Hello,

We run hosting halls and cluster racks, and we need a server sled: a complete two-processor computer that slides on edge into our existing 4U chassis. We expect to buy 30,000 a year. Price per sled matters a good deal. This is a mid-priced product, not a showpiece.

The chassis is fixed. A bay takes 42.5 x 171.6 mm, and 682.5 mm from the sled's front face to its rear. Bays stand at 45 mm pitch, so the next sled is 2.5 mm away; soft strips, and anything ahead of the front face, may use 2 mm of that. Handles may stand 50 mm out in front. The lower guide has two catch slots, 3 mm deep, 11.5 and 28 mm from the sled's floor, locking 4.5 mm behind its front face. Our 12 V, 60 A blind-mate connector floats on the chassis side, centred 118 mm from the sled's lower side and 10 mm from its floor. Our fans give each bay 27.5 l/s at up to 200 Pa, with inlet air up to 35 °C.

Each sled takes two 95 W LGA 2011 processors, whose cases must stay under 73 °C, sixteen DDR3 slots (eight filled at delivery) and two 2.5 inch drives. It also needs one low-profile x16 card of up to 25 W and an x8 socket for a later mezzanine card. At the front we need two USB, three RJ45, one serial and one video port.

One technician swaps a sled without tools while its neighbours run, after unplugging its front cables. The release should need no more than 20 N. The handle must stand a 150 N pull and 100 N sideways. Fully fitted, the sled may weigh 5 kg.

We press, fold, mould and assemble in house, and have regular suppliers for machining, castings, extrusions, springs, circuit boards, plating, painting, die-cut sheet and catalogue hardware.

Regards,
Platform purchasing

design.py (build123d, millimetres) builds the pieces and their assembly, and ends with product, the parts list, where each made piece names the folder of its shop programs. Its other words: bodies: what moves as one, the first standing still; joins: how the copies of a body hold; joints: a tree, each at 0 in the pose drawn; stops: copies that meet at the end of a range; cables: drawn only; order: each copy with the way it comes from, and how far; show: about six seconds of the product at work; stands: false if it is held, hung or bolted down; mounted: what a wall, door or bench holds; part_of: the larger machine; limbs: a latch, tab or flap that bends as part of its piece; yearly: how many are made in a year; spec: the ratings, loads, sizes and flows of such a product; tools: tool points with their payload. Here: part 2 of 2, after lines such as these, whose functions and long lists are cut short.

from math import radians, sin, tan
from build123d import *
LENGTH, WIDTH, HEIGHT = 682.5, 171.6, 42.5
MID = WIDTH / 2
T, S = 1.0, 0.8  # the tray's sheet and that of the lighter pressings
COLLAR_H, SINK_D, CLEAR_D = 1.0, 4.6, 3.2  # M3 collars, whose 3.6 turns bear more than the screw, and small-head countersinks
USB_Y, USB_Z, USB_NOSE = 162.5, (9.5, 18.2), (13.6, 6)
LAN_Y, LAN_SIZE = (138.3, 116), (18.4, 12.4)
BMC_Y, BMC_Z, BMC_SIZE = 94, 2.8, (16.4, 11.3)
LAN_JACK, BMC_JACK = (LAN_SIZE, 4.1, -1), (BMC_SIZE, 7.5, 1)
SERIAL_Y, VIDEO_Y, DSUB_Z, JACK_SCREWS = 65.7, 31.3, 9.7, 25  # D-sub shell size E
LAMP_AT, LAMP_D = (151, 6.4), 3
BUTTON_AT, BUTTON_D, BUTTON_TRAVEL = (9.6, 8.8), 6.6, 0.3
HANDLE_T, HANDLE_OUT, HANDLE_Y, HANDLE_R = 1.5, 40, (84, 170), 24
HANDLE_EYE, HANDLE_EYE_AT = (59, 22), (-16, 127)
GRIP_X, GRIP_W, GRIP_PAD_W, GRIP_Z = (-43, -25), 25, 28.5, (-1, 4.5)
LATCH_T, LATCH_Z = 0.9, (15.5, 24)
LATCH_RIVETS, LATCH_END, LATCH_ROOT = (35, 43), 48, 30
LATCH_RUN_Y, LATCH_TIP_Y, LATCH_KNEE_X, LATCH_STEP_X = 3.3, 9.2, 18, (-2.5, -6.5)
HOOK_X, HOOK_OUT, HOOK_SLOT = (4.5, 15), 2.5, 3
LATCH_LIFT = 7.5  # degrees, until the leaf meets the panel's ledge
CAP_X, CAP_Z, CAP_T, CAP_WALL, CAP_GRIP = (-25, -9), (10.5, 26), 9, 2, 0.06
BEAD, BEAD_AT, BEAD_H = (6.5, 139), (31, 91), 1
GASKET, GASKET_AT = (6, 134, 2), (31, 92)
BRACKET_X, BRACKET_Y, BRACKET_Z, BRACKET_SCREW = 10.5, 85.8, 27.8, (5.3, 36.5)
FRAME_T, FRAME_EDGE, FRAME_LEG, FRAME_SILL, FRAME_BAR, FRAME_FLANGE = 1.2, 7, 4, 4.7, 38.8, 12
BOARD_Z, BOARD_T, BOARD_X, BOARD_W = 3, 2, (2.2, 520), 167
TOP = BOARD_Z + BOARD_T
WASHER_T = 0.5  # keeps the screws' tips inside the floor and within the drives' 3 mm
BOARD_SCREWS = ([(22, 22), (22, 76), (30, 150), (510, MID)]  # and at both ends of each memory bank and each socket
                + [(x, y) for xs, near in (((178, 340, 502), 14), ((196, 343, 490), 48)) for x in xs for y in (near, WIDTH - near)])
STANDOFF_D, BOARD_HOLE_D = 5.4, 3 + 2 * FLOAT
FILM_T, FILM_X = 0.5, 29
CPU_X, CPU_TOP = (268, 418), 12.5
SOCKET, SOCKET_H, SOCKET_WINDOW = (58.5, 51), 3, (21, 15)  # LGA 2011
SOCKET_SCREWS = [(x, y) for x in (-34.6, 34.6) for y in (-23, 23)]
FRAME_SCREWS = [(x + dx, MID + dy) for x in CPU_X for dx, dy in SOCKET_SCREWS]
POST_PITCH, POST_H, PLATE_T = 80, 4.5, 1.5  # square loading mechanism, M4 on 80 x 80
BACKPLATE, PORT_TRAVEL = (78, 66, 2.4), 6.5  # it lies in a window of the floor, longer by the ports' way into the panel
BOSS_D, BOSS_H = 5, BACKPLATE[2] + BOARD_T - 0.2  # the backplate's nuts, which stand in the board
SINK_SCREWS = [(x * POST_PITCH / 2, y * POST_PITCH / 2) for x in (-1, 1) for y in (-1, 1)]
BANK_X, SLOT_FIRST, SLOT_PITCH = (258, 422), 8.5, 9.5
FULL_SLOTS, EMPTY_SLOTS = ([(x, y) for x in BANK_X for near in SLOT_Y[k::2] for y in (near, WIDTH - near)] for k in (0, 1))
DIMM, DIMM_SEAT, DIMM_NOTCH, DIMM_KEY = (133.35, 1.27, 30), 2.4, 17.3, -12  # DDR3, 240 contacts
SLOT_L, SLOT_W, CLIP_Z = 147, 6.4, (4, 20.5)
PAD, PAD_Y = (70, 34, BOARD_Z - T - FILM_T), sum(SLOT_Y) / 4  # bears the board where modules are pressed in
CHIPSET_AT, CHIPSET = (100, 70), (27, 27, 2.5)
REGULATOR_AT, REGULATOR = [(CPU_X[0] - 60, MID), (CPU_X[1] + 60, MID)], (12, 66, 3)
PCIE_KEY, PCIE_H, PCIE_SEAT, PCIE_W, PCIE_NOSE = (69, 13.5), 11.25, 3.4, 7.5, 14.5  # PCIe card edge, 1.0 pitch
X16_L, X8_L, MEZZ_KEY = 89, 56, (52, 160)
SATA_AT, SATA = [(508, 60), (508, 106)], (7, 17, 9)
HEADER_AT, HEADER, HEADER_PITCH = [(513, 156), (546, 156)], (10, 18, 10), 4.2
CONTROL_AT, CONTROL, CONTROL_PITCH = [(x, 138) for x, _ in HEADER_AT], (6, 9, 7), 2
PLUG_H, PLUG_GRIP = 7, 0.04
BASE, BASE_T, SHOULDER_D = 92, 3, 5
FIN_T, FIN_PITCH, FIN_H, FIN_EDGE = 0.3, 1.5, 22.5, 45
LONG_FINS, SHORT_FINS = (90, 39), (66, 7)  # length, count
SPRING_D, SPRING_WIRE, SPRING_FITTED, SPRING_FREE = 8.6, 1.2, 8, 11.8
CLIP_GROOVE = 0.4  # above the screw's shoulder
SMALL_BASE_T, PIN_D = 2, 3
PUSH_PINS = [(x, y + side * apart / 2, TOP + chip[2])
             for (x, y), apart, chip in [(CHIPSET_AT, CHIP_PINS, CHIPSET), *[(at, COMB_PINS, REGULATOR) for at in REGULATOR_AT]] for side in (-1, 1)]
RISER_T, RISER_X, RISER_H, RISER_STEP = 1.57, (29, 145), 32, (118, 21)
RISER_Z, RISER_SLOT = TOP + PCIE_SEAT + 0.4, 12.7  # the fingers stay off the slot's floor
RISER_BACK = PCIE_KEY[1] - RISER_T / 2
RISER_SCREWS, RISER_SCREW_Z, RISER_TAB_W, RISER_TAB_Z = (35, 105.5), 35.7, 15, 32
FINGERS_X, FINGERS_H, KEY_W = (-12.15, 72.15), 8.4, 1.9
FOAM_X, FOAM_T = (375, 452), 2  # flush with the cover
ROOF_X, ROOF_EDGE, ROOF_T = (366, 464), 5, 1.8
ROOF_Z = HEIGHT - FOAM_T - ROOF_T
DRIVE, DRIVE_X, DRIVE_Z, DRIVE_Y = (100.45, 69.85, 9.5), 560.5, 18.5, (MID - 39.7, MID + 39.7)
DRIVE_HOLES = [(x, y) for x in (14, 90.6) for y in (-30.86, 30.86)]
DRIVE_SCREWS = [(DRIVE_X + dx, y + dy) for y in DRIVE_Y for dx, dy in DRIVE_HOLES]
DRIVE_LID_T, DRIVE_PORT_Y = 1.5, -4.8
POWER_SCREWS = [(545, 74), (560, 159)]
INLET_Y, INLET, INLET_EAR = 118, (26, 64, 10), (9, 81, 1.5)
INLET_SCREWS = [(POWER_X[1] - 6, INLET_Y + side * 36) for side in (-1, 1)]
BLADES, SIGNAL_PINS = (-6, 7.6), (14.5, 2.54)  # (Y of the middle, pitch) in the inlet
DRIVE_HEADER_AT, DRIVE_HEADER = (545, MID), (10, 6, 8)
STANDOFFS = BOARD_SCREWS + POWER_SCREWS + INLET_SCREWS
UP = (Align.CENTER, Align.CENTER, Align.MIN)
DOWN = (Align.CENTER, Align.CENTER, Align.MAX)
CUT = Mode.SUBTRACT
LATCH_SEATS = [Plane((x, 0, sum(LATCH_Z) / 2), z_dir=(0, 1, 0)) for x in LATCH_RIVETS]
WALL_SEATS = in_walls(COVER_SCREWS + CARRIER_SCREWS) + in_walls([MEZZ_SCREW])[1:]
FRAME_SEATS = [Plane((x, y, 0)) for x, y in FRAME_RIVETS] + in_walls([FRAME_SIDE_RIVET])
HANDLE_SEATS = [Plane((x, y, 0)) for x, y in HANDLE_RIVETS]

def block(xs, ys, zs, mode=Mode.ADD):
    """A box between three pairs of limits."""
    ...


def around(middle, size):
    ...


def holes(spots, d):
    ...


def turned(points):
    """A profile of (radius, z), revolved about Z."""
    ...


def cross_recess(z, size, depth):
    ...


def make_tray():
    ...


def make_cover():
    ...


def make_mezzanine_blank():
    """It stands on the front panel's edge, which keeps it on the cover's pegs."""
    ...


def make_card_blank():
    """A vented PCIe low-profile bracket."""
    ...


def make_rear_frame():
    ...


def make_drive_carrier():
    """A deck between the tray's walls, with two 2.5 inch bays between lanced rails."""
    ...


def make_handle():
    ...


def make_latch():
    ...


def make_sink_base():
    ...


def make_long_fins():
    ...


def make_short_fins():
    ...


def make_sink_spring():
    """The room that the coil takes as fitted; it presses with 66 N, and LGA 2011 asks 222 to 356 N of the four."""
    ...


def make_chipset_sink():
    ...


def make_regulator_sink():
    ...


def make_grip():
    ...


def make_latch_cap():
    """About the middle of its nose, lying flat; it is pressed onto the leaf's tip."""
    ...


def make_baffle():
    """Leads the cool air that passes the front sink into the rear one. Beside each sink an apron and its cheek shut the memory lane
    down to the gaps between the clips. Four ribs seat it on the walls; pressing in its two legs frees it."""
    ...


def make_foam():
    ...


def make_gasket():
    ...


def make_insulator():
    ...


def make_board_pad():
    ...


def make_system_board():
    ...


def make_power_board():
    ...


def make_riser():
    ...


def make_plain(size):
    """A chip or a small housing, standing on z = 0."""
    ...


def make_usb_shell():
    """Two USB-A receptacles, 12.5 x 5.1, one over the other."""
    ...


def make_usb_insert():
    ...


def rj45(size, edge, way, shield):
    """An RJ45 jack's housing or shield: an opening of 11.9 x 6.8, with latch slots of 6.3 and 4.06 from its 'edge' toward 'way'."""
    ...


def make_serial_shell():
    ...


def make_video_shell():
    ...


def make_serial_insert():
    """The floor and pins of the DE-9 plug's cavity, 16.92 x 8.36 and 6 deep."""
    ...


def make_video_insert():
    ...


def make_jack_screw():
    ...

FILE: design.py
def make_lamp():
    with BuildPart() as lamp:
        block((BOARD_X[0] + 0.3, 8), around(0, 4.4), (0, 4))
        with Locations(Plane((-0.3, 0, LAMP_AT[1] - TOP), z_dir=(1, 0, 0))):
            Cylinder(LAMP_D / 2 - 0.1, 3, align=UP)
    return lamp.part

def make_button():
    with BuildPart() as button:
        with Locations(Plane((-0.8, 0, BUTTON_AT[1] - TOP), z_dir=(1, 0, 0))):
            Cylinder(BUTTON_D / 2, 3.5 - BUTTON_TRAVEL, align=UP)
            Cylinder(1.5, 5.5, align=UP)
        fillet(button.edges().sort_by(Axis.X)[0], 0.5)
    return button.part


def make_switch():
    with BuildPart() as switch:
        block((2.7, 9), around(0, 6), (0, 6.8))
        with Locations(Plane((2.7, 0, BUTTON_AT[1] - TOP), z_dir=(1, 0, 0))):
            Cylinder(1.55, 2 + BUTTON_TRAVEL, align=UP, mode=CUT)
    return switch.part


def make_memory_slot():
    end = DIMM[0] / 2
    with BuildPart() as slot:
        Box(SLOT_L, SLOT_W, CLIP_Z[0], align=UP)
        Box(2 * end + 1.5, SLOT_W, 6, align=UP)
        with GridLocations(2 * end - 3.5, 0, 2, 1):
            Box(5, SLOT_W, 13, align=UP)
        block(around(0, DIMM[0] + 0.2), around(0, DIMM[1] + 0.1), (DIMM_SEAT, 13), CUT)
        block(around(DIMM_KEY, 1.3), around(0, SLOT_W), (0, 6))
    return slot.part


def make_slot_clip():
    """The ejector at the +x end of a slot; its nose snaps into the module's notch."""
    end, notch, (foot, top) = DIMM[0] / 2, DIMM_SEAT + DIMM_NOTCH - 1.4, CLIP_Z
    with BuildPart() as clip:
        with BuildSketch(Plane.XZ):
            Polygon((end + 0.8, foot), (end + 4, foot), (end + 4, top - 5), (SLOT_L / 2, top - 3), (SLOT_L / 2, top), (end + 0.3, top),
                    (end - 0.6, notch + 0.5), (end - 0.6, notch), (end + 0.8, notch), align=None)
        extrude(amount=2.6, both=True)
    return clip.part


def make_memory_module():
    with BuildPart() as module:
        Box(*DIMM, align=UP)
        with Locations((0, 0, DIMM_NOTCH)), GridLocations(DIMM[0], 0, 2, 1):
            Box(4.2, DIMM[1], 3, mode=CUT)
        block(around(DIMM_KEY, 1.5), around(0, DIMM[1]), (0, 4), CUT)
        with Locations((0, 0, 17)), GridLocations(13.2, 0, 9, 1):
            Box(9, 3.5, 12)
    return module.part


def card_slot(length):
    """A PCIe connector about its key."""
    with BuildPart() as slot:
        block((-PCIE_NOSE, length - PCIE_NOSE), around(0, PCIE_W), (0, PCIE_H))
        for xs in ((FINGERS_X[0] - 0.1, -0.89), (0.89, length - PCIE_NOSE - 2.25)):
            block(xs, around(0, 1.78), (PCIE_SEAT, PCIE_H), CUT)
    return slot.part


def make_socket():
    with BuildPart() as socket:
        Box(*SOCKET, SOCKET_H + 1, align=UP)
        block(around(0, 52.6), around(0, 45.1), (SOCKET_H, SOCKET_H + 1), CUT)
        Box(*SOCKET_WINDOW, SOCKET_H, align=UP, mode=CUT)
    return socket.part


def make_processor():
    with BuildPart() as chip:
        Box(52.5, 45, 1.2, align=UP)
        Box(49, 42, 2, align=UP)
        Box(42, 38, CPU_TOP - TOP - SOCKET_H, align=UP)
    return chip.part


def make_socket_frame():
    """The loading mechanism, shut: frame, load plate, two levers and four M4 posts."""
    plate = SOCKET_H + 2
    with BuildPart() as frame:
        with BuildSketch():
            RectangleRounded(POST_PITCH + 9, POST_PITCH + 9, 4.5)
        extrude(amount=PLATE_T)
        Box(SOCKET[0] + 3, SOCKET[1] + 3, plate + 1.2, align=UP)
        Box(SOCKET[0] + 0.6, SOCKET[1] + 0.6, plate, align=UP, mode=CUT)
        Box(42.6, 38.6, plate + 1.2, align=UP, mode=CUT)
        with Locations(*[Plane((0, y, PLATE_T + 0.8), z_dir=(1, 0, 0)) for y in around(0, SOCKET[1] + 11)]):
            Cylinder(1, 66)
        with Locations(*SINK_SCREWS):
            Cylinder(4, POST_H, align=UP)
        holes(SINK_SCREWS, 4)
        holes(SOCKET_SCREWS, 3.2)
    return frame.part


def make_backplate():
    with BuildPart() as plate:
        with BuildSketch():
            RectangleRounded(*BACKPLATE[:2], 4)
            Rectangle(26, 20, mode=CUT)
        extrude(amount=BACKPLATE[2])
        with Locations(*SOCKET_SCREWS):
            Cylinder(BOSS_D / 2, BOSS_H, align=UP)
        holes(SOCKET_SCREWS, 3)
    return plate.part


def make_sink_screw():
    """A captive shoulder screw; its shoulder seats on the post at z = 0."""
    r, head = SHOULDER_D / 2, CPU_TOP + BASE_T + SPRING_FITTED - TOP - POST_H
    with BuildPart() as screw:
        turned([(0, -4), (1.6, -4), (2, -3.6), (2, 0), (r, 0), (r, CLIP_GROOVE), (1.6, CLIP_GROOVE), (1.6, CLIP_GROOVE + 0.65), (r, CLIP_GROOVE + 0.65),
                (r, head), (4.5, head), (4.5, head + 1.5), (4, head + 2), (0, head + 2)])
        cross_recess(head + 2, 4.4, 1.8)
    return screw.part

def make_e_clip():
    with BuildPart() as clip:
        with BuildSketch():
            Circle(3.5)
            Circle(1.6, mode=CUT)
            Rectangle(4, 2.7, align=(Align.MIN, Align.CENTER), mode=CUT)
        extrude(amount=0.6)
    return clip.part


def push_pin(chip):
    """A push pin with its spring, which bears on the sink's base; z = 0 is the sink's underside."""
    r, under = PIN_D / 2, -chip[2] - BOARD_T
    with BuildPart() as pin:
        turned([(0, under - 1.3), (r - 0.3, under - 1.3), (r + 0.5, under), (r, under), (r, SMALL_BASE_T), (2.4, SMALL_BASE_T), (2.4, 7), (3, 7), (3, 8.2), (0, 8.2)])
    return pin.part


def make_drive():
    length, width, height = DRIVE
    with BuildPart() as drive:
        with BuildSketch():
            RectangleRounded(length, width, 1.5, align=(Align.MIN, Align.CENTER))
        extrude(amount=height - DRIVE_LID_T)
        block((0, 5), around(DRIVE_PORT_Y, 43), (0.6, 6), CUT)  # SATA, 7 + 15 contacts
        block((0.3, 5), around(DRIVE_PORT_Y, 33.4), around(3.5, 1.2))
        with Locations(*DRIVE_HOLES):
            Cylinder(1.5, 4, align=UP, mode=CUT)
    return drive.part


def make_drive_lid():
    length, width, _ = DRIVE
    with BuildPart() as lid:
        with BuildSketch():
            RectangleRounded(length, width, 3, align=(Align.MIN, Align.CENTER))
        extrude(amount=DRIVE_LID_T - 0.6)
        with BuildSketch(Plane.XY.offset(DRIVE_LID_T - 0.6)):
            with Locations((length - width / 2, 0)):
                Circle(width / 2 - 1.5)
            with Locations((9, 0)):
                RectangleRounded(length - width / 2 - 9, width - 5, 5, align=(Align.MIN, Align.CENTER))
        extrude(amount=0.6)
        with BuildSketch(Plane.XY.offset(DRIVE_LID_T)):
            with Locations((length - width / 2, 0)):
                Circle(width / 2 - 3.5)
                Rectangle(width, width - 22, mode=CUT)
        extrude(amount=-0.4, mode=CUT)
    return lid.part


def make_drive_plug():
    with BuildPart() as plug:
        block((-9, 0), around(0, 44), (0.3, 6.3))
        block((0, 5), around(0, 42), (1.3, 5.7))
        block((0.3, 5), around(0, 33.4), around(3.5, 1.2 - PLUG_GRIP), CUT)
    return plug.part


def make_power_header():
    with BuildPart() as header:
        Box(*HEADER, align=UP)
        block(around(0, HEADER[0] - 2), around(0, HEADER[1] - 2), (2, HEADER[2]), CUT)
    return header.part


def make_power_plug():
    with BuildPart() as plug:
        Box(HEADER[0], HEADER[1], PLUG_H, align=UP)
        Box(HEADER[0] - 2 + PLUG_GRIP, HEADER[1] - 2 + PLUG_GRIP, HEADER[2] - 2.5, align=DOWN)
    return plug.part


def make_inlet():
    """The blind-mate header, mouth at x = 0. Its guide funnels lead; then the two earth blades make, the two 12 V blades, the signal pins, and last the sense pin."""
    middle, depth = INLET[2] / 2, 14
    with BuildPart() as inlet:
        block((-INLET[0], 0), around(0, INLET[1]), (0, INLET[2]))
        block(around(INLET_SCREWS[0][0] - LENGTH, INLET_EAR[0]), around(0, INLET_EAR[1]), (0, INLET_EAR[2]))
        holes([(x - LENGTH, y - INLET_Y) for x, y in INLET_SCREWS], CLEAR_D)
        block((-depth, 0), around(0, INLET[1] - 22), around(middle, 8), CUT)
        for k, back in enumerate((4, 4, 2.5, 2.5)):
            block((-depth, -back), around(BLADES[0] + (k - 1.5) * BLADES[1], 1), around(middle, 6))
        for k, back in enumerate((7, 5.5, 5.5, 5.5, 5.5, 5.5)):
            block((-depth, -back), around(SIGNAL_PINS[0] + (k // 2 - 1) * SIGNAL_PINS[1], 0.64), around(middle + (k % 2 - 0.5) * SIGNAL_PINS[1], 0.64))
        with Locations(*[Plane((0, y, middle), z_dir=(1, 0, 0)) for y in around(0, INLET[1] - 10)]):
            CounterSinkHole(2, 4.2, depth, 60)
    return inlet.part


def make_standoff():
    with BuildPart() as standoff:
        Cylinder(STANDOFF_D / 2, BOARD_Z, align=UP)
        Cylinder((STANDOFF_D + 0.1) / 2, T, align=UP)  # the head and groove that clinch the floor
        Hole(1.5)
    return standoff.part


def pan_screw(length):
    with BuildPart() as screw:
        turned([(0, -length), (1.15, -length), (1.5, 0.35 - length), (1.5, 0), (2.8, 0), (2.8, 1.1), (2.4, 1.9), (1.6, 2.4), (0, 2.4)])
        cross_recess(2.4, 3, 1.5)
    return screw.part


def make_washer():
    with BuildPart() as washer:
        Cylinder(3.5, WASHER_T, align=UP)
        Hole(CLEAR_D / 2)
    return washer.part


def make_flush_screw():
    """M3 x 4 with a small countersunk head, flush at z = 0."""
    with BuildPart() as screw:
        turned([(0, -4), (1.15, -4), (1.5, -3.65), (1.5, 1.5 - SINK_D / 2), (SINK_D / 2, 0), (0, 0)])
        cross_recess(0, 2.6, 1.3)
    return screw.part


def rivet(grip, flush):
    """A 3 mm countersunk rivet as set; its tail is flush too, or a flat head."""
    r, cone = SINK_D / 2, SINK_D / 2 - 1.5
    tail = [(r, -grip), (1.5, cone - grip)] if flush else [(0, -grip - 0.8), (r, -grip - 0.8), (r, -grip), (1.5, -grip)]
    with BuildPart() as part:
        turned([(0, -grip)] * flush + tail + [(1.5, -cone), (r, 0), (0, 0)])
    return part.part


# ---------------------------------------------------------------- assembly

def on(x=0, y=0, z=0, turn=(0, 0, 0)):
    return Plane.YZ.location * Location((x, y + HOOK_OUT, z), turn)


def spot(x, y, z):
    """A point of the lying sled, as it stands."""
    return [z, x, y + HOOK_OUT]


def toward(x, y, z):
    """A direction of the lying sled, as it stands."""
    return [z, x, y]


def seated(plane):
    """A screw or rivet with its head on the plane and its shank along the normal."""
    return on() * plane.location * Rot(180, 0, 0)


if __name__ == "__main__":
    standoff, m3x4, m3x5, m3x6, flush_screw, washer = make_standoff(), pan_screw(4), pan_screw(5), pan_screw(6), make_flush_screw(), make_washer()
    handle_rivet, latch_rivet, frame_rivet = rivet(T + HANDLE_T, True), rivet(T + LATCH_T, False), rivet(T + FRAME_T, False)
    jack, shield = rj45(*LAN_JACK, False), rj45(*LAN_JACK, True)
    jack_screw, x16, header, power_plug = make_jack_screw(), card_slot(X16_L), make_power_header(), make_power_plug()
    slot, clip, module = make_memory_slot(), make_slot_clip(), make_memory_module()
    socket, processor, socket_frame, backplate = make_socket(), make_processor(), make_socket_frame(), make_backplate()
    base, long_fins, short_fins = make_sink_base(), make_long_fins(), make_short_fins()
    sink_screw, spring, e_clip = make_sink_screw(), make_sink_spring(), make_e_clip()
    regulator, comb, long_pin, short_pin = make_plain(REGULATOR), make_regulator_sink(), push_pin(REGULATOR), push_pin(CHIPSET)
    drive, lid, drive_plug, sata = make_drive(), make_drive_lid(), make_drive_plug(), make_plain(SATA)
    pad, control = make_board_pad(), make_plain(CONTROL)
    sinks = [on(x, MID, CPU_TOP, (0, 0, turn)) for x, turn in zip(CPU_X, (0, 180))]
    posts = [(x + dx, MID + dy) for x in CPU_X for dx, dy in SINK_SCREWS]
    riser = on(PCIE_KEY[0], RISER_BACK, RISER_Z, (-90, 0, 0))
    assembly = Compound(children=[
        on() * make_tray(),  # Tray-1
        *[on(x, y) * standoff for x, y in STANDOFFS],  # Standoff
        on() * make_handle(),  # Handle-1
        on() * make_grip(),  # Grip-1
        *[seated(plane) * handle_rivet for plane in HANDLE_SEATS],  # Handle rivet
        on() * make_latch(),  # Latch-1
        on(CAP_X[0], LATCH_TIP_Y, sum(CAP_Z) / 2, (-90, 0, 0)) * make_latch_cap(),  # Latch cap-1
        on() * make_rear_frame(),  # Rear frame-1
        *[seated(plane) * latch_rivet for plane in LATCH_SEATS],  # Latch rivet
        *[seated(plane) * frame_rivet for plane in FRAME_SEATS],  # Frame rivet
        on(z=T) * make_insulator(),  # Insulator-1
        *[on(x, y, T + FILM_T) * pad for x in BANK_X for y in (PAD_Y, WIDTH - PAD_Y)],  # Board pad
        on(z=BOARD_Z) * make_system_board(),  # System board-1
        on(0, USB_Y, TOP) * make_usb_shell(),  # USB shell-1
        on(0, USB_Y, TOP) * make_usb_insert(),  # USB insert-1
        *[on(0, y, TOP) * shield for y in LAN_Y],  # Network shield
        *[on(0, y, TOP) * jack for y in LAN_Y],  # Network jack
        on(0, BMC_Y, BMC_Z) * rj45(*BMC_JACK, True),  # Management shield-1
        on(0, BMC_Y, BMC_Z) * rj45(*BMC_JACK, False),  # Management jack-1
        on(T, SERIAL_Y, DSUB_Z) * make_serial_shell(),  # Serial shell-1
        on(T, SERIAL_Y, DSUB_Z) * make_serial_insert(),  # Serial insert-1
        on(T, VIDEO_Y, DSUB_Z) * make_video_shell(),  # Video shell-1
        on(T, VIDEO_Y, DSUB_Z) * make_video_insert(),  # Video insert-1
        *[on(0, y, DSUB_Z, (0, -90, 0)) * jack_screw for port in (SERIAL_Y, VIDEO_Y) for y in around(port, JACK_SCREWS)],  # Jack screw
        on(0, LAMP_AT[0], TOP) * make_lamp(),  # Identity lamp-1
        on(0, BUTTON_AT[0], TOP) * make_switch(),  # Power switch-1
        on(0, BUTTON_AT[0], TOP) * make_button(),  # Power button-1
        on(*PCIE_KEY, TOP) * x16,  # Card slot-1
        on(*MEZZ_KEY, TOP) * card_slot(X8_L),  # Mezzanine slot-1
        *[on(x, y, TOP) * sata for x, y in SATA_AT],  # SATA port
        *[on(x, y, TOP) * slot for x, y in FULL_SLOTS],  # Memory slot
        *[on(x, y, TOP, (0, 0, turn)) * clip for x, y in FULL_SLOTS for turn in (0, 180)],  # White clip
        *[on(x, y, TOP) * slot for x, y in EMPTY_SLOTS],  # Spare slot
        *[on(x, y, TOP, (0, 0, turn)) * clip for x, y in EMPTY_SLOTS for turn in (0, 180)],  # Black clip
        *[on(x, y, TOP + DIMM_SEAT) * module for x, y in FULL_SLOTS],  # Memory module
        on(*CHIPSET_AT, TOP) * make_plain(CHIPSET),  # Chipset-1
        on(*CHIPSET_AT, TOP + CHIPSET[2]) * make_chipset_sink(),  # Chipset sink-1
        *[on(*at) * short_pin for at in PUSH_PINS[:2]],  # Chipset pin
        *[on(x, y, TOP) * regulator for x, y in REGULATOR_AT],  # Regulator
        *[on(x, y, TOP + REGULATOR[2]) * comb for x, y in REGULATOR_AT],  # Regulator sink
        *[on(*at) * long_pin for at in PUSH_PINS[2:]],  # Regulator pin
        *[on(x, MID, TOP) * socket for x in CPU_X],  # Socket
        *[on(x, MID, TOP + SOCKET_H) * processor for x in CPU_X],  # Processor
        *[on(x, MID, TOP) * socket_frame for x in CPU_X],  # Socket frame
        *[on(x, MID, BOARD_Z - BACKPLATE[2]) * backplate for x in CPU_X],  # Backplate
        *[on(x, y, TOP + PLATE_T) * m3x5 for x, y in FRAME_SCREWS],  # Frame screw
        *[place * base for place in sinks],  # Sink base
        *[place * Location((0, FIN_EDGE - SHORT_FINS[1] * FIN_PITCH, BASE_T), (90, 0, 0)) * long_fins for place in sinks],  # Long fins
        *[place * Location((0, FIN_EDGE, BASE_T), (90, 0, 0)) * short_fins for place in sinks],  # Short fins
        *[on(x, y, CPU_TOP + BASE_T) * spring for x, y in posts],  # Sink spring
        *[on(x, y, TOP + POST_H) * sink_screw for x, y in posts],  # Sink screw
        *[on(x, y, TOP + POST_H + CLIP_GROOVE, (0, 0, 90 if y < MID else -90)) * e_clip for x, y in posts],  # Screw clip
        on(z=BOARD_Z) * make_power_board(),  # Power board-1
        on(LENGTH, INLET_Y, TOP) * make_inlet(),  # Power inlet-1
        *[on(x, y, TOP + INLET_EAR[2]) * m3x6 for x, y in INLET_SCREWS],  # Inlet screw
        *[on(x, y, TOP) * control for x, y in CONTROL_AT],  # Control header
        on(*DRIVE_HEADER_AT, TOP) * make_plain(DRIVE_HEADER),  # Drive header-1
        *[on(x, y, TOP) * header for x, y in HEADER_AT],  # Power header
        *[on(x, y, TOP + HEADER[2]) * power_plug for x, y in HEADER_AT],  # Power plug
        *[on(x, y, TOP) * washer for x, y in BOARD_SCREWS + POWER_SCREWS],  # Board washer
        *[on(x, y, TOP + WASHER_T) * m3x5 for x, y in BOARD_SCREWS + POWER_SCREWS],  # Board screw
        on() * make_drive_carrier(),  # Drive carrier-1
        *[on(DRIVE_X, y, DRIVE_Z) * drive for y in DRIVE_Y],  # Drive
        *[on(DRIVE_X, y, DRIVE_Z + DRIVE[2] - DRIVE_LID_T) * lid for y in DRIVE_Y],  # Drive lid
        *[on(x, y, DRIVE_Z - S - WASHER_T) * washer for x, y in DRIVE_SCREWS],  # Drive washer
        *[on(x, y, DRIVE_Z - S - WASHER_T, (180, 0, 0)) * m3x4 for x, y in DRIVE_SCREWS],  # Drive screw
        *[on(DRIVE_X, y + DRIVE_PORT_Y, DRIVE_Z) * drive_plug for y in DRIVE_Y],  # Drive plug
        on() * make_baffle(),  # Air baffle-1
        on(sum(FOAM_X) / 2, MID, ROOF_Z + ROOF_T) * make_foam(),  # Foam pad-1
        on() * make_mezzanine_blank(),  # Mezzanine blank-1
        on() * make_cover(),  # Front cover-1
        on(*GASKET_AT, HEIGHT - BEAD_H) * make_gasket(),  # Gasket-1
        on() * make_card_blank(),  # Card blank-1
        riser * make_riser(),  # Riser-1
        riser * Location((0, -RISER_SLOT, RISER_T)) * x16,  # Card slot-2
        *[on(x, RISER_BACK + RISER_T, RISER_SCREW_Z, (-90, 0, 0)) * m3x4 for x in RISER_SCREWS],  # Cover screw
        on(BRACKET_SCREW[0], BRACKET_Y + S, BRACKET_SCREW[1], (-90, 0, 0)) * m3x4,  # Cover screw-3
        *[seated(plane) * flush_screw for plane in WALL_SEATS],  # Wall screw
    ])


def made(name, material, finish, **more):
    return {name: {"folder": name.lower().replace(" ", "_"), "material": material, "finish": finish, **more}}


def bought(name, what, finish, material, grams, **more):
    return {name: {"bought": what, "finish": finish, "material": material, "grams": grams, **more}}


def thread(d, pitch, start, end, male=False):
    return {"male": male, "d": d, "pitch": pitch, "from": list(start), "to": list(end)}


def copies(name, first, last=None):
    """Name-1 to name-first, or name-first to name-last."""
    return [f"{name}-{k}" for k in (range(first, last + 1) if last else range(1, first + 1))]


def put(names, way=(0, 0, 1), travel=45):
    return {"put": [names] if isinstance(names, str) else names, "from": toward(*way), "travel": travel}


def wire(d, finish, *stations):
    return {"d": d, "finish": finish, "through": [["sled", spot(*at), toward(*way)] for at, way in stations]}


STEEL, BLACK, NICKEL = "galvanised steel DX51D", "black plastic", "nickel"
BELOW, FRONT, LOW_SIDE, HIGH_SIDE = (0, 0, -1), (-1, 0, 0), (0, -1, 0), (0, 1, 0)
USB, LAN, BMC = "double USB-A receptacle, right angle", "shielded RJ45 jack with magnetics, latch down", "shielded RJ45 jack with magnetics, mid-mount, latch up"
SERIAL, VIDEO = "D-sub 9 plug, right angle, low body with its axis 4.7 high", "D-sub 15 HD socket, right angle, low body with its axis 4.7 high"
SWITCH = "tact switch 12 V 50 mA, right angle, with round cap"
WHITE_SLOT, BLACK_SLOT, DISK = "DDR3 DIMM socket, white ejector clips", "DDR3 DIMM socket, black ejector clips", "2.5 inch SATA drive 1 TB 5 V 3 W"
DSUB_NUTS = [thread(2.84, 0.635, (0, y, 0), (5.5, y, 0)) for y in around(0, JACK_SCREWS)]
SOLDERED = ["Identity lamp-1", "Card slot-1", "Mezzanine slot-1", *copies("SATA port", 2),
            "Chipset-1", *copies("Regulator", 2), *copies("Socket", 2), "Power header-1", "Control header-1"]
UNITS = ([[f"{port} shell-1", f"{port} insert-1"] for port in ("USB", "Serial", "Video")] + [["Power switch-1", "Power button-1"]]
         + [[f"{port} shield-{k}", f"{port} jack-{k}"] for port, k in (("Network", 1), ("Network", 2), ("Management", 1))]
         + [[f"{slot}-{k}", *copies(clip, 2 * k - 1, 2 * k)] for slot, clip in (("Memory slot", "White clip"), ("Spare slot", "Black clip")) for k in range(1, 9)])
POWER_PARTS = ["Power inlet-1", "Power header-2", "Control header-2", "Drive header-1"]
PLUG_TOP, CONTROL_TOP = TOP + HEADER[2] + PLUG_H, TOP + CONTROL[2]
PLUG_FACE, PLUG_SUPPLY_Y, PLUG_DATA_Y = (DRIVE_X - 9, DRIVE_Z + 3.3), DRIVE_PORT_Y - 7, DRIVE_PORT_Y + 12

product = {
    "name": "Two-socket compute sled",
    "yearly": 30000,
    "pieces": {
        **made("Tray", STEEL, "zinc steel"),
        **made("Front cover", STEEL, "zinc steel"),
        **made("Mezzanine blank", STEEL, "zinc steel"),
        **made("Card blank", STEEL, "zinc steel"),
        **made("Rear frame", STEEL, "zinc steel"),
        **made("Drive carrier", STEEL, "zinc steel"),
        **made("Handle", "structural steel S355", "#7c8087 paint"),
        **made("Grip", "PC-ABS V0", BLACK),
        **made("Latch", "stainless spring steel 301", "stainless steel"),
        **made("Latch cap", "PC-ABS V0", "#1c4fa0 plastic"),
        **made("Air baffle", "PC V0", "clear"),
        **made("Foam pad", "foam", "#6c6f78 plastic"),
        **made("Gasket", "foam", "#8b877c plastic"),
        **made("Insulator", "PC V0", BLACK),
        **made("Board pad", "PC V0", BLACK),
        **made("Sink base", "copper", NICKEL),  # every sink lies on a film of thermal grease that isn't drawn

        **made("Long fins", "aluminium 1050-H14", NICKEL),
        **made("Short fins", "aluminium 1050-H14", NICKEL),
        **made("Sink spring", "spring steel", NICKEL),
        **made("Chipset sink", "aluminium 6063-T6", "aluminium"),
        **made("Regulator sink", "aluminium A380", "aluminium"),
        **made("System board", "FR4", "#2f5a2c plastic"),
        **made("Power board", "FR4", "#2f5a2c plastic"),
        **made("Riser", "FR4", "#2f5a2c plastic"),
        **bought("USB shell", USB, NICKEL, "steel", 4),
        **bought("USB insert", USB, BLACK, "PBT-GF30 V0", 2),
        **bought("Network shield", LAN, NICKEL, "brass", 3),
        **bought("Network jack", LAN, BLACK, "PBT-GF30 V0", 3),
        **bought("Management shield", BMC, NICKEL, "brass", 2),
        **bought("Management jack", BMC, BLACK, "PBT-GF30 V0", 3),
        **bought("Serial shell", SERIAL, NICKEL, "steel", 7, threads=DSUB_NUTS),
        **bought("Serial insert", SERIAL, "#2c5560 plastic", "PBT-GF30 V0", 1),
        **bought("Video shell", VIDEO, NICKEL, "steel", 7, threads=DSUB_NUTS),
        **bought("Video insert", VIDEO, "#2f5cb0 plastic", "PBT-GF30 V0", 1),
        **bought("Jack screw", "hexagon jack screw 4-40 x 5", NICKEL, "brass", 0.7, threads=[thread(2.84, 0.635, (0, 0, 0), (0, 0, -5), True)]),
        **bought("Identity lamp", "LED 3 mm blue 5 mA in a right-angle surface-mount holder", "#8a8f98 plastic", "PC", 0.3),
        **bought("Power switch", SWITCH, BLACK, "PA6", 0.5),
        **bought("Power button", SWITCH, "#b9b8ae plastic", "PC", 0.2),
        **bought("Card slot", "PCIe x16 connector, 164 contacts", BLACK, "PA6-GF30 V0", 9),
        **bought("Mezzanine slot", "PCIe x8 connector, 98 contacts", BLACK, "PA6-GF30 V0", 6),
        **bought("SATA port", "SATA 7-pin connector, upright", "#2f5cb0 plastic", "PA6-GF30 V0", 1),  # one body with its cable's plug
        **bought("Memory slot", WHITE_SLOT, BLACK, "PA6-GF30 V0", 9),
        **bought("White clip", WHITE_SLOT, "#e6e2d6 plastic", "PA6", 0.4),
        **bought("Spare slot", BLACK_SLOT, BLACK, "PA6-GF30 V0", 9),
        **bought("Black clip", BLACK_SLOT, BLACK, "PA6", 0.4),
        **bought("Memory module", "DDR3 RDIMM 16 GB 1.5 V 4 W", "#55562f plastic", "FR4", 20),
        **bought("Chipset", "platform controller chip, BGA 27 x 27, 8 W", "#3a3d40 plastic", "silicon", 4),
        **bought("Regulator", "six-phase regulator module 12 V to 1 V 150 A, loss 8 W", "#3a3d40 plastic", "copper", 12),
        **bought("Chipset pin", "heat sink push pin 3 x 14 with spring", "white plastic", "PA6", 0.4, flexible=True),
        **bought("Regulator pin", "heat sink push pin 3 x 14.5 with spring", "white plastic", "PA6", 0.4, flexible=True),
        **bought("Socket", "LGA 2011 socket", BLACK, "PPS-GF40", 18),
        **bought("Processor", "LGA 2011 processor 95 W", NICKEL, "copper", 45),
        **bought("Socket frame", "LGA 2011 square loading mechanism", "stainless steel", "stainless steel 304", 85,
                 threads=[thread(4, 0.7, (x, y, POST_H), (x, y, 0)) for x, y in SINK_SCREWS]),
        **bought("Backplate", "LGA 2011 backplate with insulating film", "zinc steel", "steel", 55,
                 threads=[thread(3, 0.5, (x, y, BOSS_H), (x, y, 0)) for x, y in SOCKET_SCREWS]),
        **bought("Sink screw", "captive shoulder screw M4, shoulder 5 x 14", NICKEL, "steel", 3, threads=[thread(4, 0.7, (0, 0, 0), (0, 0, -4), True)]),
        **bought("Power inlet", "blind-mate header 12 V 60 A, 4 blades and 6 signal pins, earth first, sense last, with guide funnels", BLACK, "PA6-GF30 V0", 26),  # rigid; the chassis's half floats
        **bought("Power header", "8-pin power header, 4.2 pitch, high-current contacts, 12 A a pin", "#e6e2d6 plastic", "PA6 V0", 3),
        **bought("Power plug", "8-pin power plug, 4.2 pitch, on its cable", BLACK, "PA6 V0", 4),
        **bought("Control header", "6-pin signal connector, 2 pitch", "#e6e2d6 plastic", "PA6 V0", 1),  # one body with its cable's plug
        **bought("Drive header", "4-pin supply connector 5 V 3 A", "#e6e2d6 plastic", "PA6 V0", 1),  # one body with its cable's plug
        **bought("Drive", DISK, BLACK, "aluminium", 95, threads=[thread(3, 0.5, (x, y, 0), (x, y, 4)) for x, y in DRIVE_HOLES]),
        **bought("Drive lid", DISK, "aluminium", "stainless steel 304", 20),
        **bought("Drive plug", "SATA 22-pin plug on its cable", BLACK, "PA6 V0", 5),
        **bought("Wall screw", "small-head countersunk screw M3x4, cross recess, locking patch", "zinc steel", "steel", 0.3, threads=[thread(3, 0.5, (0, 0, -0.8), (0, 0, -4), True)]),
        **bought("Handle rivet", "countersunk rivet 3 x 4, set flush", "zinc steel", "steel", 0.2, set=True),
        **bought("Latch rivet", "countersunk rivet 3 x 4", "zinc steel", "steel", 0.2, set=True),
        **bought("Frame rivet", "countersunk rivet 3 x 4", "zinc steel", "steel", 0.2, set=True),
        **bought("Standoff", "self-clinching standoff M3, 3 long, wide barrel 5.4", "zinc steel", "steel", 0.4, threads=[thread(3, 0.5, (0, 0, BOARD_Z), (0, 0, 0))]),
        "Inlet screw": {"bought": "ISO7045 M3x6"},
        "Screw clip": {"bought": "DIN6799 3.2"},
        **{name: {"bought": "DIN137 M3"} for name in ("Board washer", "Drive washer")},
        **{name: {"bought": "ISO7045 M3x5"} for name in ("Board screw", "Frame screw")},
        **{name: {"bought": "ISO7045 M3x4"} for name in ("Drive screw", "Cover screw")},
    },
    "bodies": {"sled": ["Tray-1"], "button": ["Power button-1"]},
    "joins": [
        *[[name, "Tray-1", "press"] for name in copies("Standoff", len(STANDOFFS))],  # clinched into the floor
        ["Grip-1", "Handle-1", "overmould"], ["Latch cap-1", "Latch-1", "press"],
        ["Insulator-1", "Tray-1", "glue"], ["Foam pad-1", "Air baffle-1", "glue"], ["Gasket-1", "Front cover-1", "glue"],
        *[[name, "Insulator-1", "glue"] for name in copies("Board pad", 4)],
        *[[name, "System board-1", "solder"] for name in SOLDERED + [unit[0] for unit in UNITS]],
        *[[name, "Power board-1", "solder"] for name in POWER_PARTS], ["Card slot-2", "Riser-1", "solder"],
        *[[f"{fins}-{k}", f"Sink base-{k}", "solder"] for fins in ("Long fins", "Short fins") for k in (1, 2)],
        *[[f"Memory module-{(k + 1) // 2}", f"White clip-{k}", "snap"] for k in range(1, 17)],
        # sprung contacts hold the plugs, and the power plugs latch as well
        *[[f"{plug}-{k}", f"{seat}-{k}", "press"] for plug, seat in (("Power plug", "Power header"), ("Drive plug", "Drive")) for k in (1, 2)],
        ["Air baffle-1", "Tray-1", "snap"],
        *[[pin, "System board-1", "snap"] for pin in copies("Chipset pin", 2) + copies("Regulator pin", 4)],
    ],
    "joints": [{"name": "power", "type": "slide", "on": "sled", "moves": "button", "at": spot(0, *BUTTON_AT), "axis": toward(1, 0, 0), "range": [0, BUTTON_TRAVEL]}],
    "limbs": [{"name": "latch", "of": "Latch-1", "box": [[CAP_X[0], -HOOK_OUT - 1, 0], [LATCH_ROOT, LATCH_TIP_Y + CAP_T, HEIGHT]],
               "at": spot(LATCH_ROOT, T + LATCH_T / 2, sum(LATCH_Z) / 2), "axis": toward(*BELOW), "range": [0, LATCH_LIFT], "with": ["Latch cap-1"]}],
    "stops": [{"joint": "latch", "at": LATCH_LIFT, "between": ["latch", "Tray-1"]}],
    "cables": [
        # 12 V and its return from the power board to the system board, 2 mm2 each
        *[wire(3, finish, ((HEADER_AT[1][0] + side * HEADER_PITCH / 2, y, PLUG_TOP), (0, 0, 1)), (((HEADER_AT[0][0] + HEADER_AT[1][0]) / 2, y, PLUG_TOP + 10 + 2 * side), FRONT),
               ((HEADER_AT[0][0] - side * HEADER_PITCH / 2, y, PLUG_TOP), BELOW))
          for finish, side in (("#d9a930 plastic", 1), (BLACK, -1)) for y in (HEADER_AT[0][1] + (k - 1.5) * HEADER_PITCH for k in range(4))],
        # the control cable between the two boards: the drives' enable, the feed's state and the chassis's bus
        *[wire(1, BLACK, ((CONTROL_AT[1][0] + side * CONTROL_PITCH / 2, y, CONTROL_TOP), (0, 0, 1)), (((CONTROL_AT[0][0] + CONTROL_AT[1][0]) / 2, y, CONTROL_TOP + 4 + side), FRONT),
               ((CONTROL_AT[0][0] - side * CONTROL_PITCH / 2, y, CONTROL_TOP), BELOW))
          for side in (1, -1) for y in (CONTROL_AT[0][1] + k * CONTROL_PITCH for k in (-1, 0, 1))],
        # 5 V and its return to each drive, and the data cables
        *[wire(1.6, finish, ((DRIVE_HEADER_AT[0] + side, MID + 1.5 * way, TOP + DRIVE_HEADER[2]), (0, 0, 1)), ((DRIVE_X - 2 + side, MID + 6 * way, DRIVE_Z + 11 + side / 2), (0, way, 0)),
               ((DRIVE_HEADER_AT[0] + side, y + PLUG_SUPPLY_Y - way * (8 + side), DRIVE_Z + 9), (0, way, 0)), ((PLUG_FACE[0], y + PLUG_SUPPLY_Y - way * side, PLUG_FACE[1]), (1, 0, 0)))
          for y, way in zip(DRIVE_Y, (-1, 1)) for finish, side in (("#a01828 plastic", 1.5), (BLACK, -1.5))],
        *[wire(3.5, BLACK, ((x, y, TOP + SATA[2]), (0, 0, 1)), ((PLUG_FACE[0], drive_y + PLUG_DATA_Y, PLUG_FACE[1]), (1, 0, 0))) for (x, y), drive_y in zip(SATA_AT, DRIVE_Y)],
    ],
    "order": [
        put("Tray-1"),
        put(copies("Standoff", len(STANDOFFS)), BELOW, 10),
        {"group": "handle", "steps": [put("Handle-1"), put("Grip-1")]}, put("@handle", FRONT, 30),
        put(copies("Handle rivet", 4), BELOW, 10),
        {"put": ["Latch-1"], "path": [toward(0, HOOK_OUT + T + 0.1, 0), toward(0, 0, 40)]},
        put(copies("Latch rivet", 2), LOW_SIDE, 10),
        put("Rear frame-1"), put(copies("Frame rivet", 3), BELOW, 10), put("Frame rivet-4", LOW_SIDE, 10), put("Frame rivet-5", HIGH_SIDE, 10),
        put("Insulator-1"), put(copies("Board pad", 4)),
        {"group": "system board", "steps": [
            put("System board-1"), put(SOLDERED), *[put(unit) for unit in UNITS],
            # the frames are screwed on first and opened for the processors; they are drawn shut
            put(copies("Processor", 2)), put(copies("Socket frame", 2)), put(copies("Backplate", 2), BELOW, 10), put(copies("Frame screw", 8)),
            put(["Chipset sink-1", *copies("Regulator sink", 2)]), put(copies("Chipset pin", 2) + copies("Regulator pin", 4))]},
        {"put": ["@system board"], "path": [toward(PORT_TRAVEL, 0, 0), toward(0, 0, 1), toward(16 - PORT_TRAVEL, 0, 0), toward(0, 0, 45)]},
        put(copies("Jack screw", 4), FRONT, 10), put("Latch cap-1", FRONT, 20),
        {"group": "power board", "steps": [put("Power board-1"), put(POWER_PARTS)]},
        {"put": ["@power board"], "path": [toward(0, 0, 1), toward(-13, 0, 0), toward(0, 0, 45)]},
        *[put(copies(name, len(BOARD_SCREWS + POWER_SCREWS))) for name in ("Board washer", "Board screw")], put(copies("Inlet screw", 2)), put(copies("Power plug", 2)),
        *[step for k in (1, 2) for step in (
            {"group": f"sink {k}", "steps": [
                put(f"Sink base-{k}"), put(f"Long fins-{k}"), put(f"Short fins-{k}"),
                put(copies("Sink spring", 4 * k - 3, 4 * k)), put(copies("Sink screw", 4 * k - 3, 4 * k)),
                put(copies("Screw clip", 4 * k - 3, 4 * k)[::2], LOW_SIDE, 10), put(copies("Screw clip", 4 * k - 3, 4 * k)[1::2], HIGH_SIDE, 10)]},
            put(f"@sink {k}"))],
        put(copies("Memory module", 8)),
        {"group": "drives", "steps": [put("Drive carrier-1"), *[put([f"Drive-{k}", f"Drive lid-{k}"]) for k in (1, 2)],
                                      *[put(copies(name, 8), BELOW, 10) for name in ("Drive washer", "Drive screw")]]},
        put("@drives"), put(copies("Wall screw", 5, 8)[::2], LOW_SIDE, 10), put(copies("Wall screw", 5, 8)[1::2], HIGH_SIDE, 10),
        {"put": copies("Drive plug", 2), "path": [toward(-6, 0, 0), toward(0, 0, 30)]},
        put("Air baffle-1"), put("Foam pad-1"),
        put("Mezzanine blank-1"), put("Wall screw-9", HIGH_SIDE, 10),
        {"group": "riser", "steps": [put("Riser-1"), put("Card slot-2", HIGH_SIDE, 15)]},
        {"group": "cover", "steps": [put("Front cover-1"), put("Gasket-1"), {"put": ["@riser"], "path": [toward(0, 0, -40)]},
                                     {"put": ["Card blank-1"], "path": [toward(0, 5, 0), toward(0, 0, -40)]}, put(copies("Cover screw", 3), HIGH_SIDE, 10)]},
        put("@cover"), put(copies("Wall screw", 4)[::2], LOW_SIDE, 10), put(copies("Wall screw", 4)[1::2], HIGH_SIDE, 10),
    ],
    "show": [{"move": {"power": BUTTON_TRAVEL}, "seconds": 0.6}, {"move": {"power": 0}, "seconds": 0.4}, {"light": True, "seconds": 2},
             {"move": {"latch": LATCH_LIFT}, "seconds": 1.5}, {"move": {"latch": 0}, "seconds": 1.5}],
    "stands": False, "mounted": ["Tray-1"], "part_of": "4U sled chassis",  # the tray slides in the chassis's guides, and the hooks hold it there
    "spec": {
        "volts": 12, "watts": 330,  # with all 16 modules and a 25 W card
        "mates": [["Network jack-1", "RJ45 jack"], ["Management jack-1", "RJ45 jack"], ["Drive-1", "drive 2.5"], ["Card blank-1", "PCIe bracket"]],
        "swap": {"pull": toward(*FRONT), "grip": "Handle-1", "release": "latch", "tools": False},
        "air": {"in": toward(*FRONT), "watts": 330, "rise": 10, "m_s": 3},
        "loads": [{"on": "Handle-1", "newtons": 150, "way": toward(*FRONT), "at": spot(HANDLE_EYE_AT[0] - HANDLE_EYE[1] / 2, HANDLE_EYE_AT[1], T + HANDLE_T / 2)},
                  {"on": "Handle-1", "newtons": 100, "way": toward(*BELOW), "at": spot(sum(GRIP_X) / 2, HANDLE_EYE_AT[1], T)},
                  {"on": "Rear frame-1", "newtons": 50, "way": toward(*FRONT), "at": spot(LENGTH, MID, HEIGHT - 2)}],
    },
}
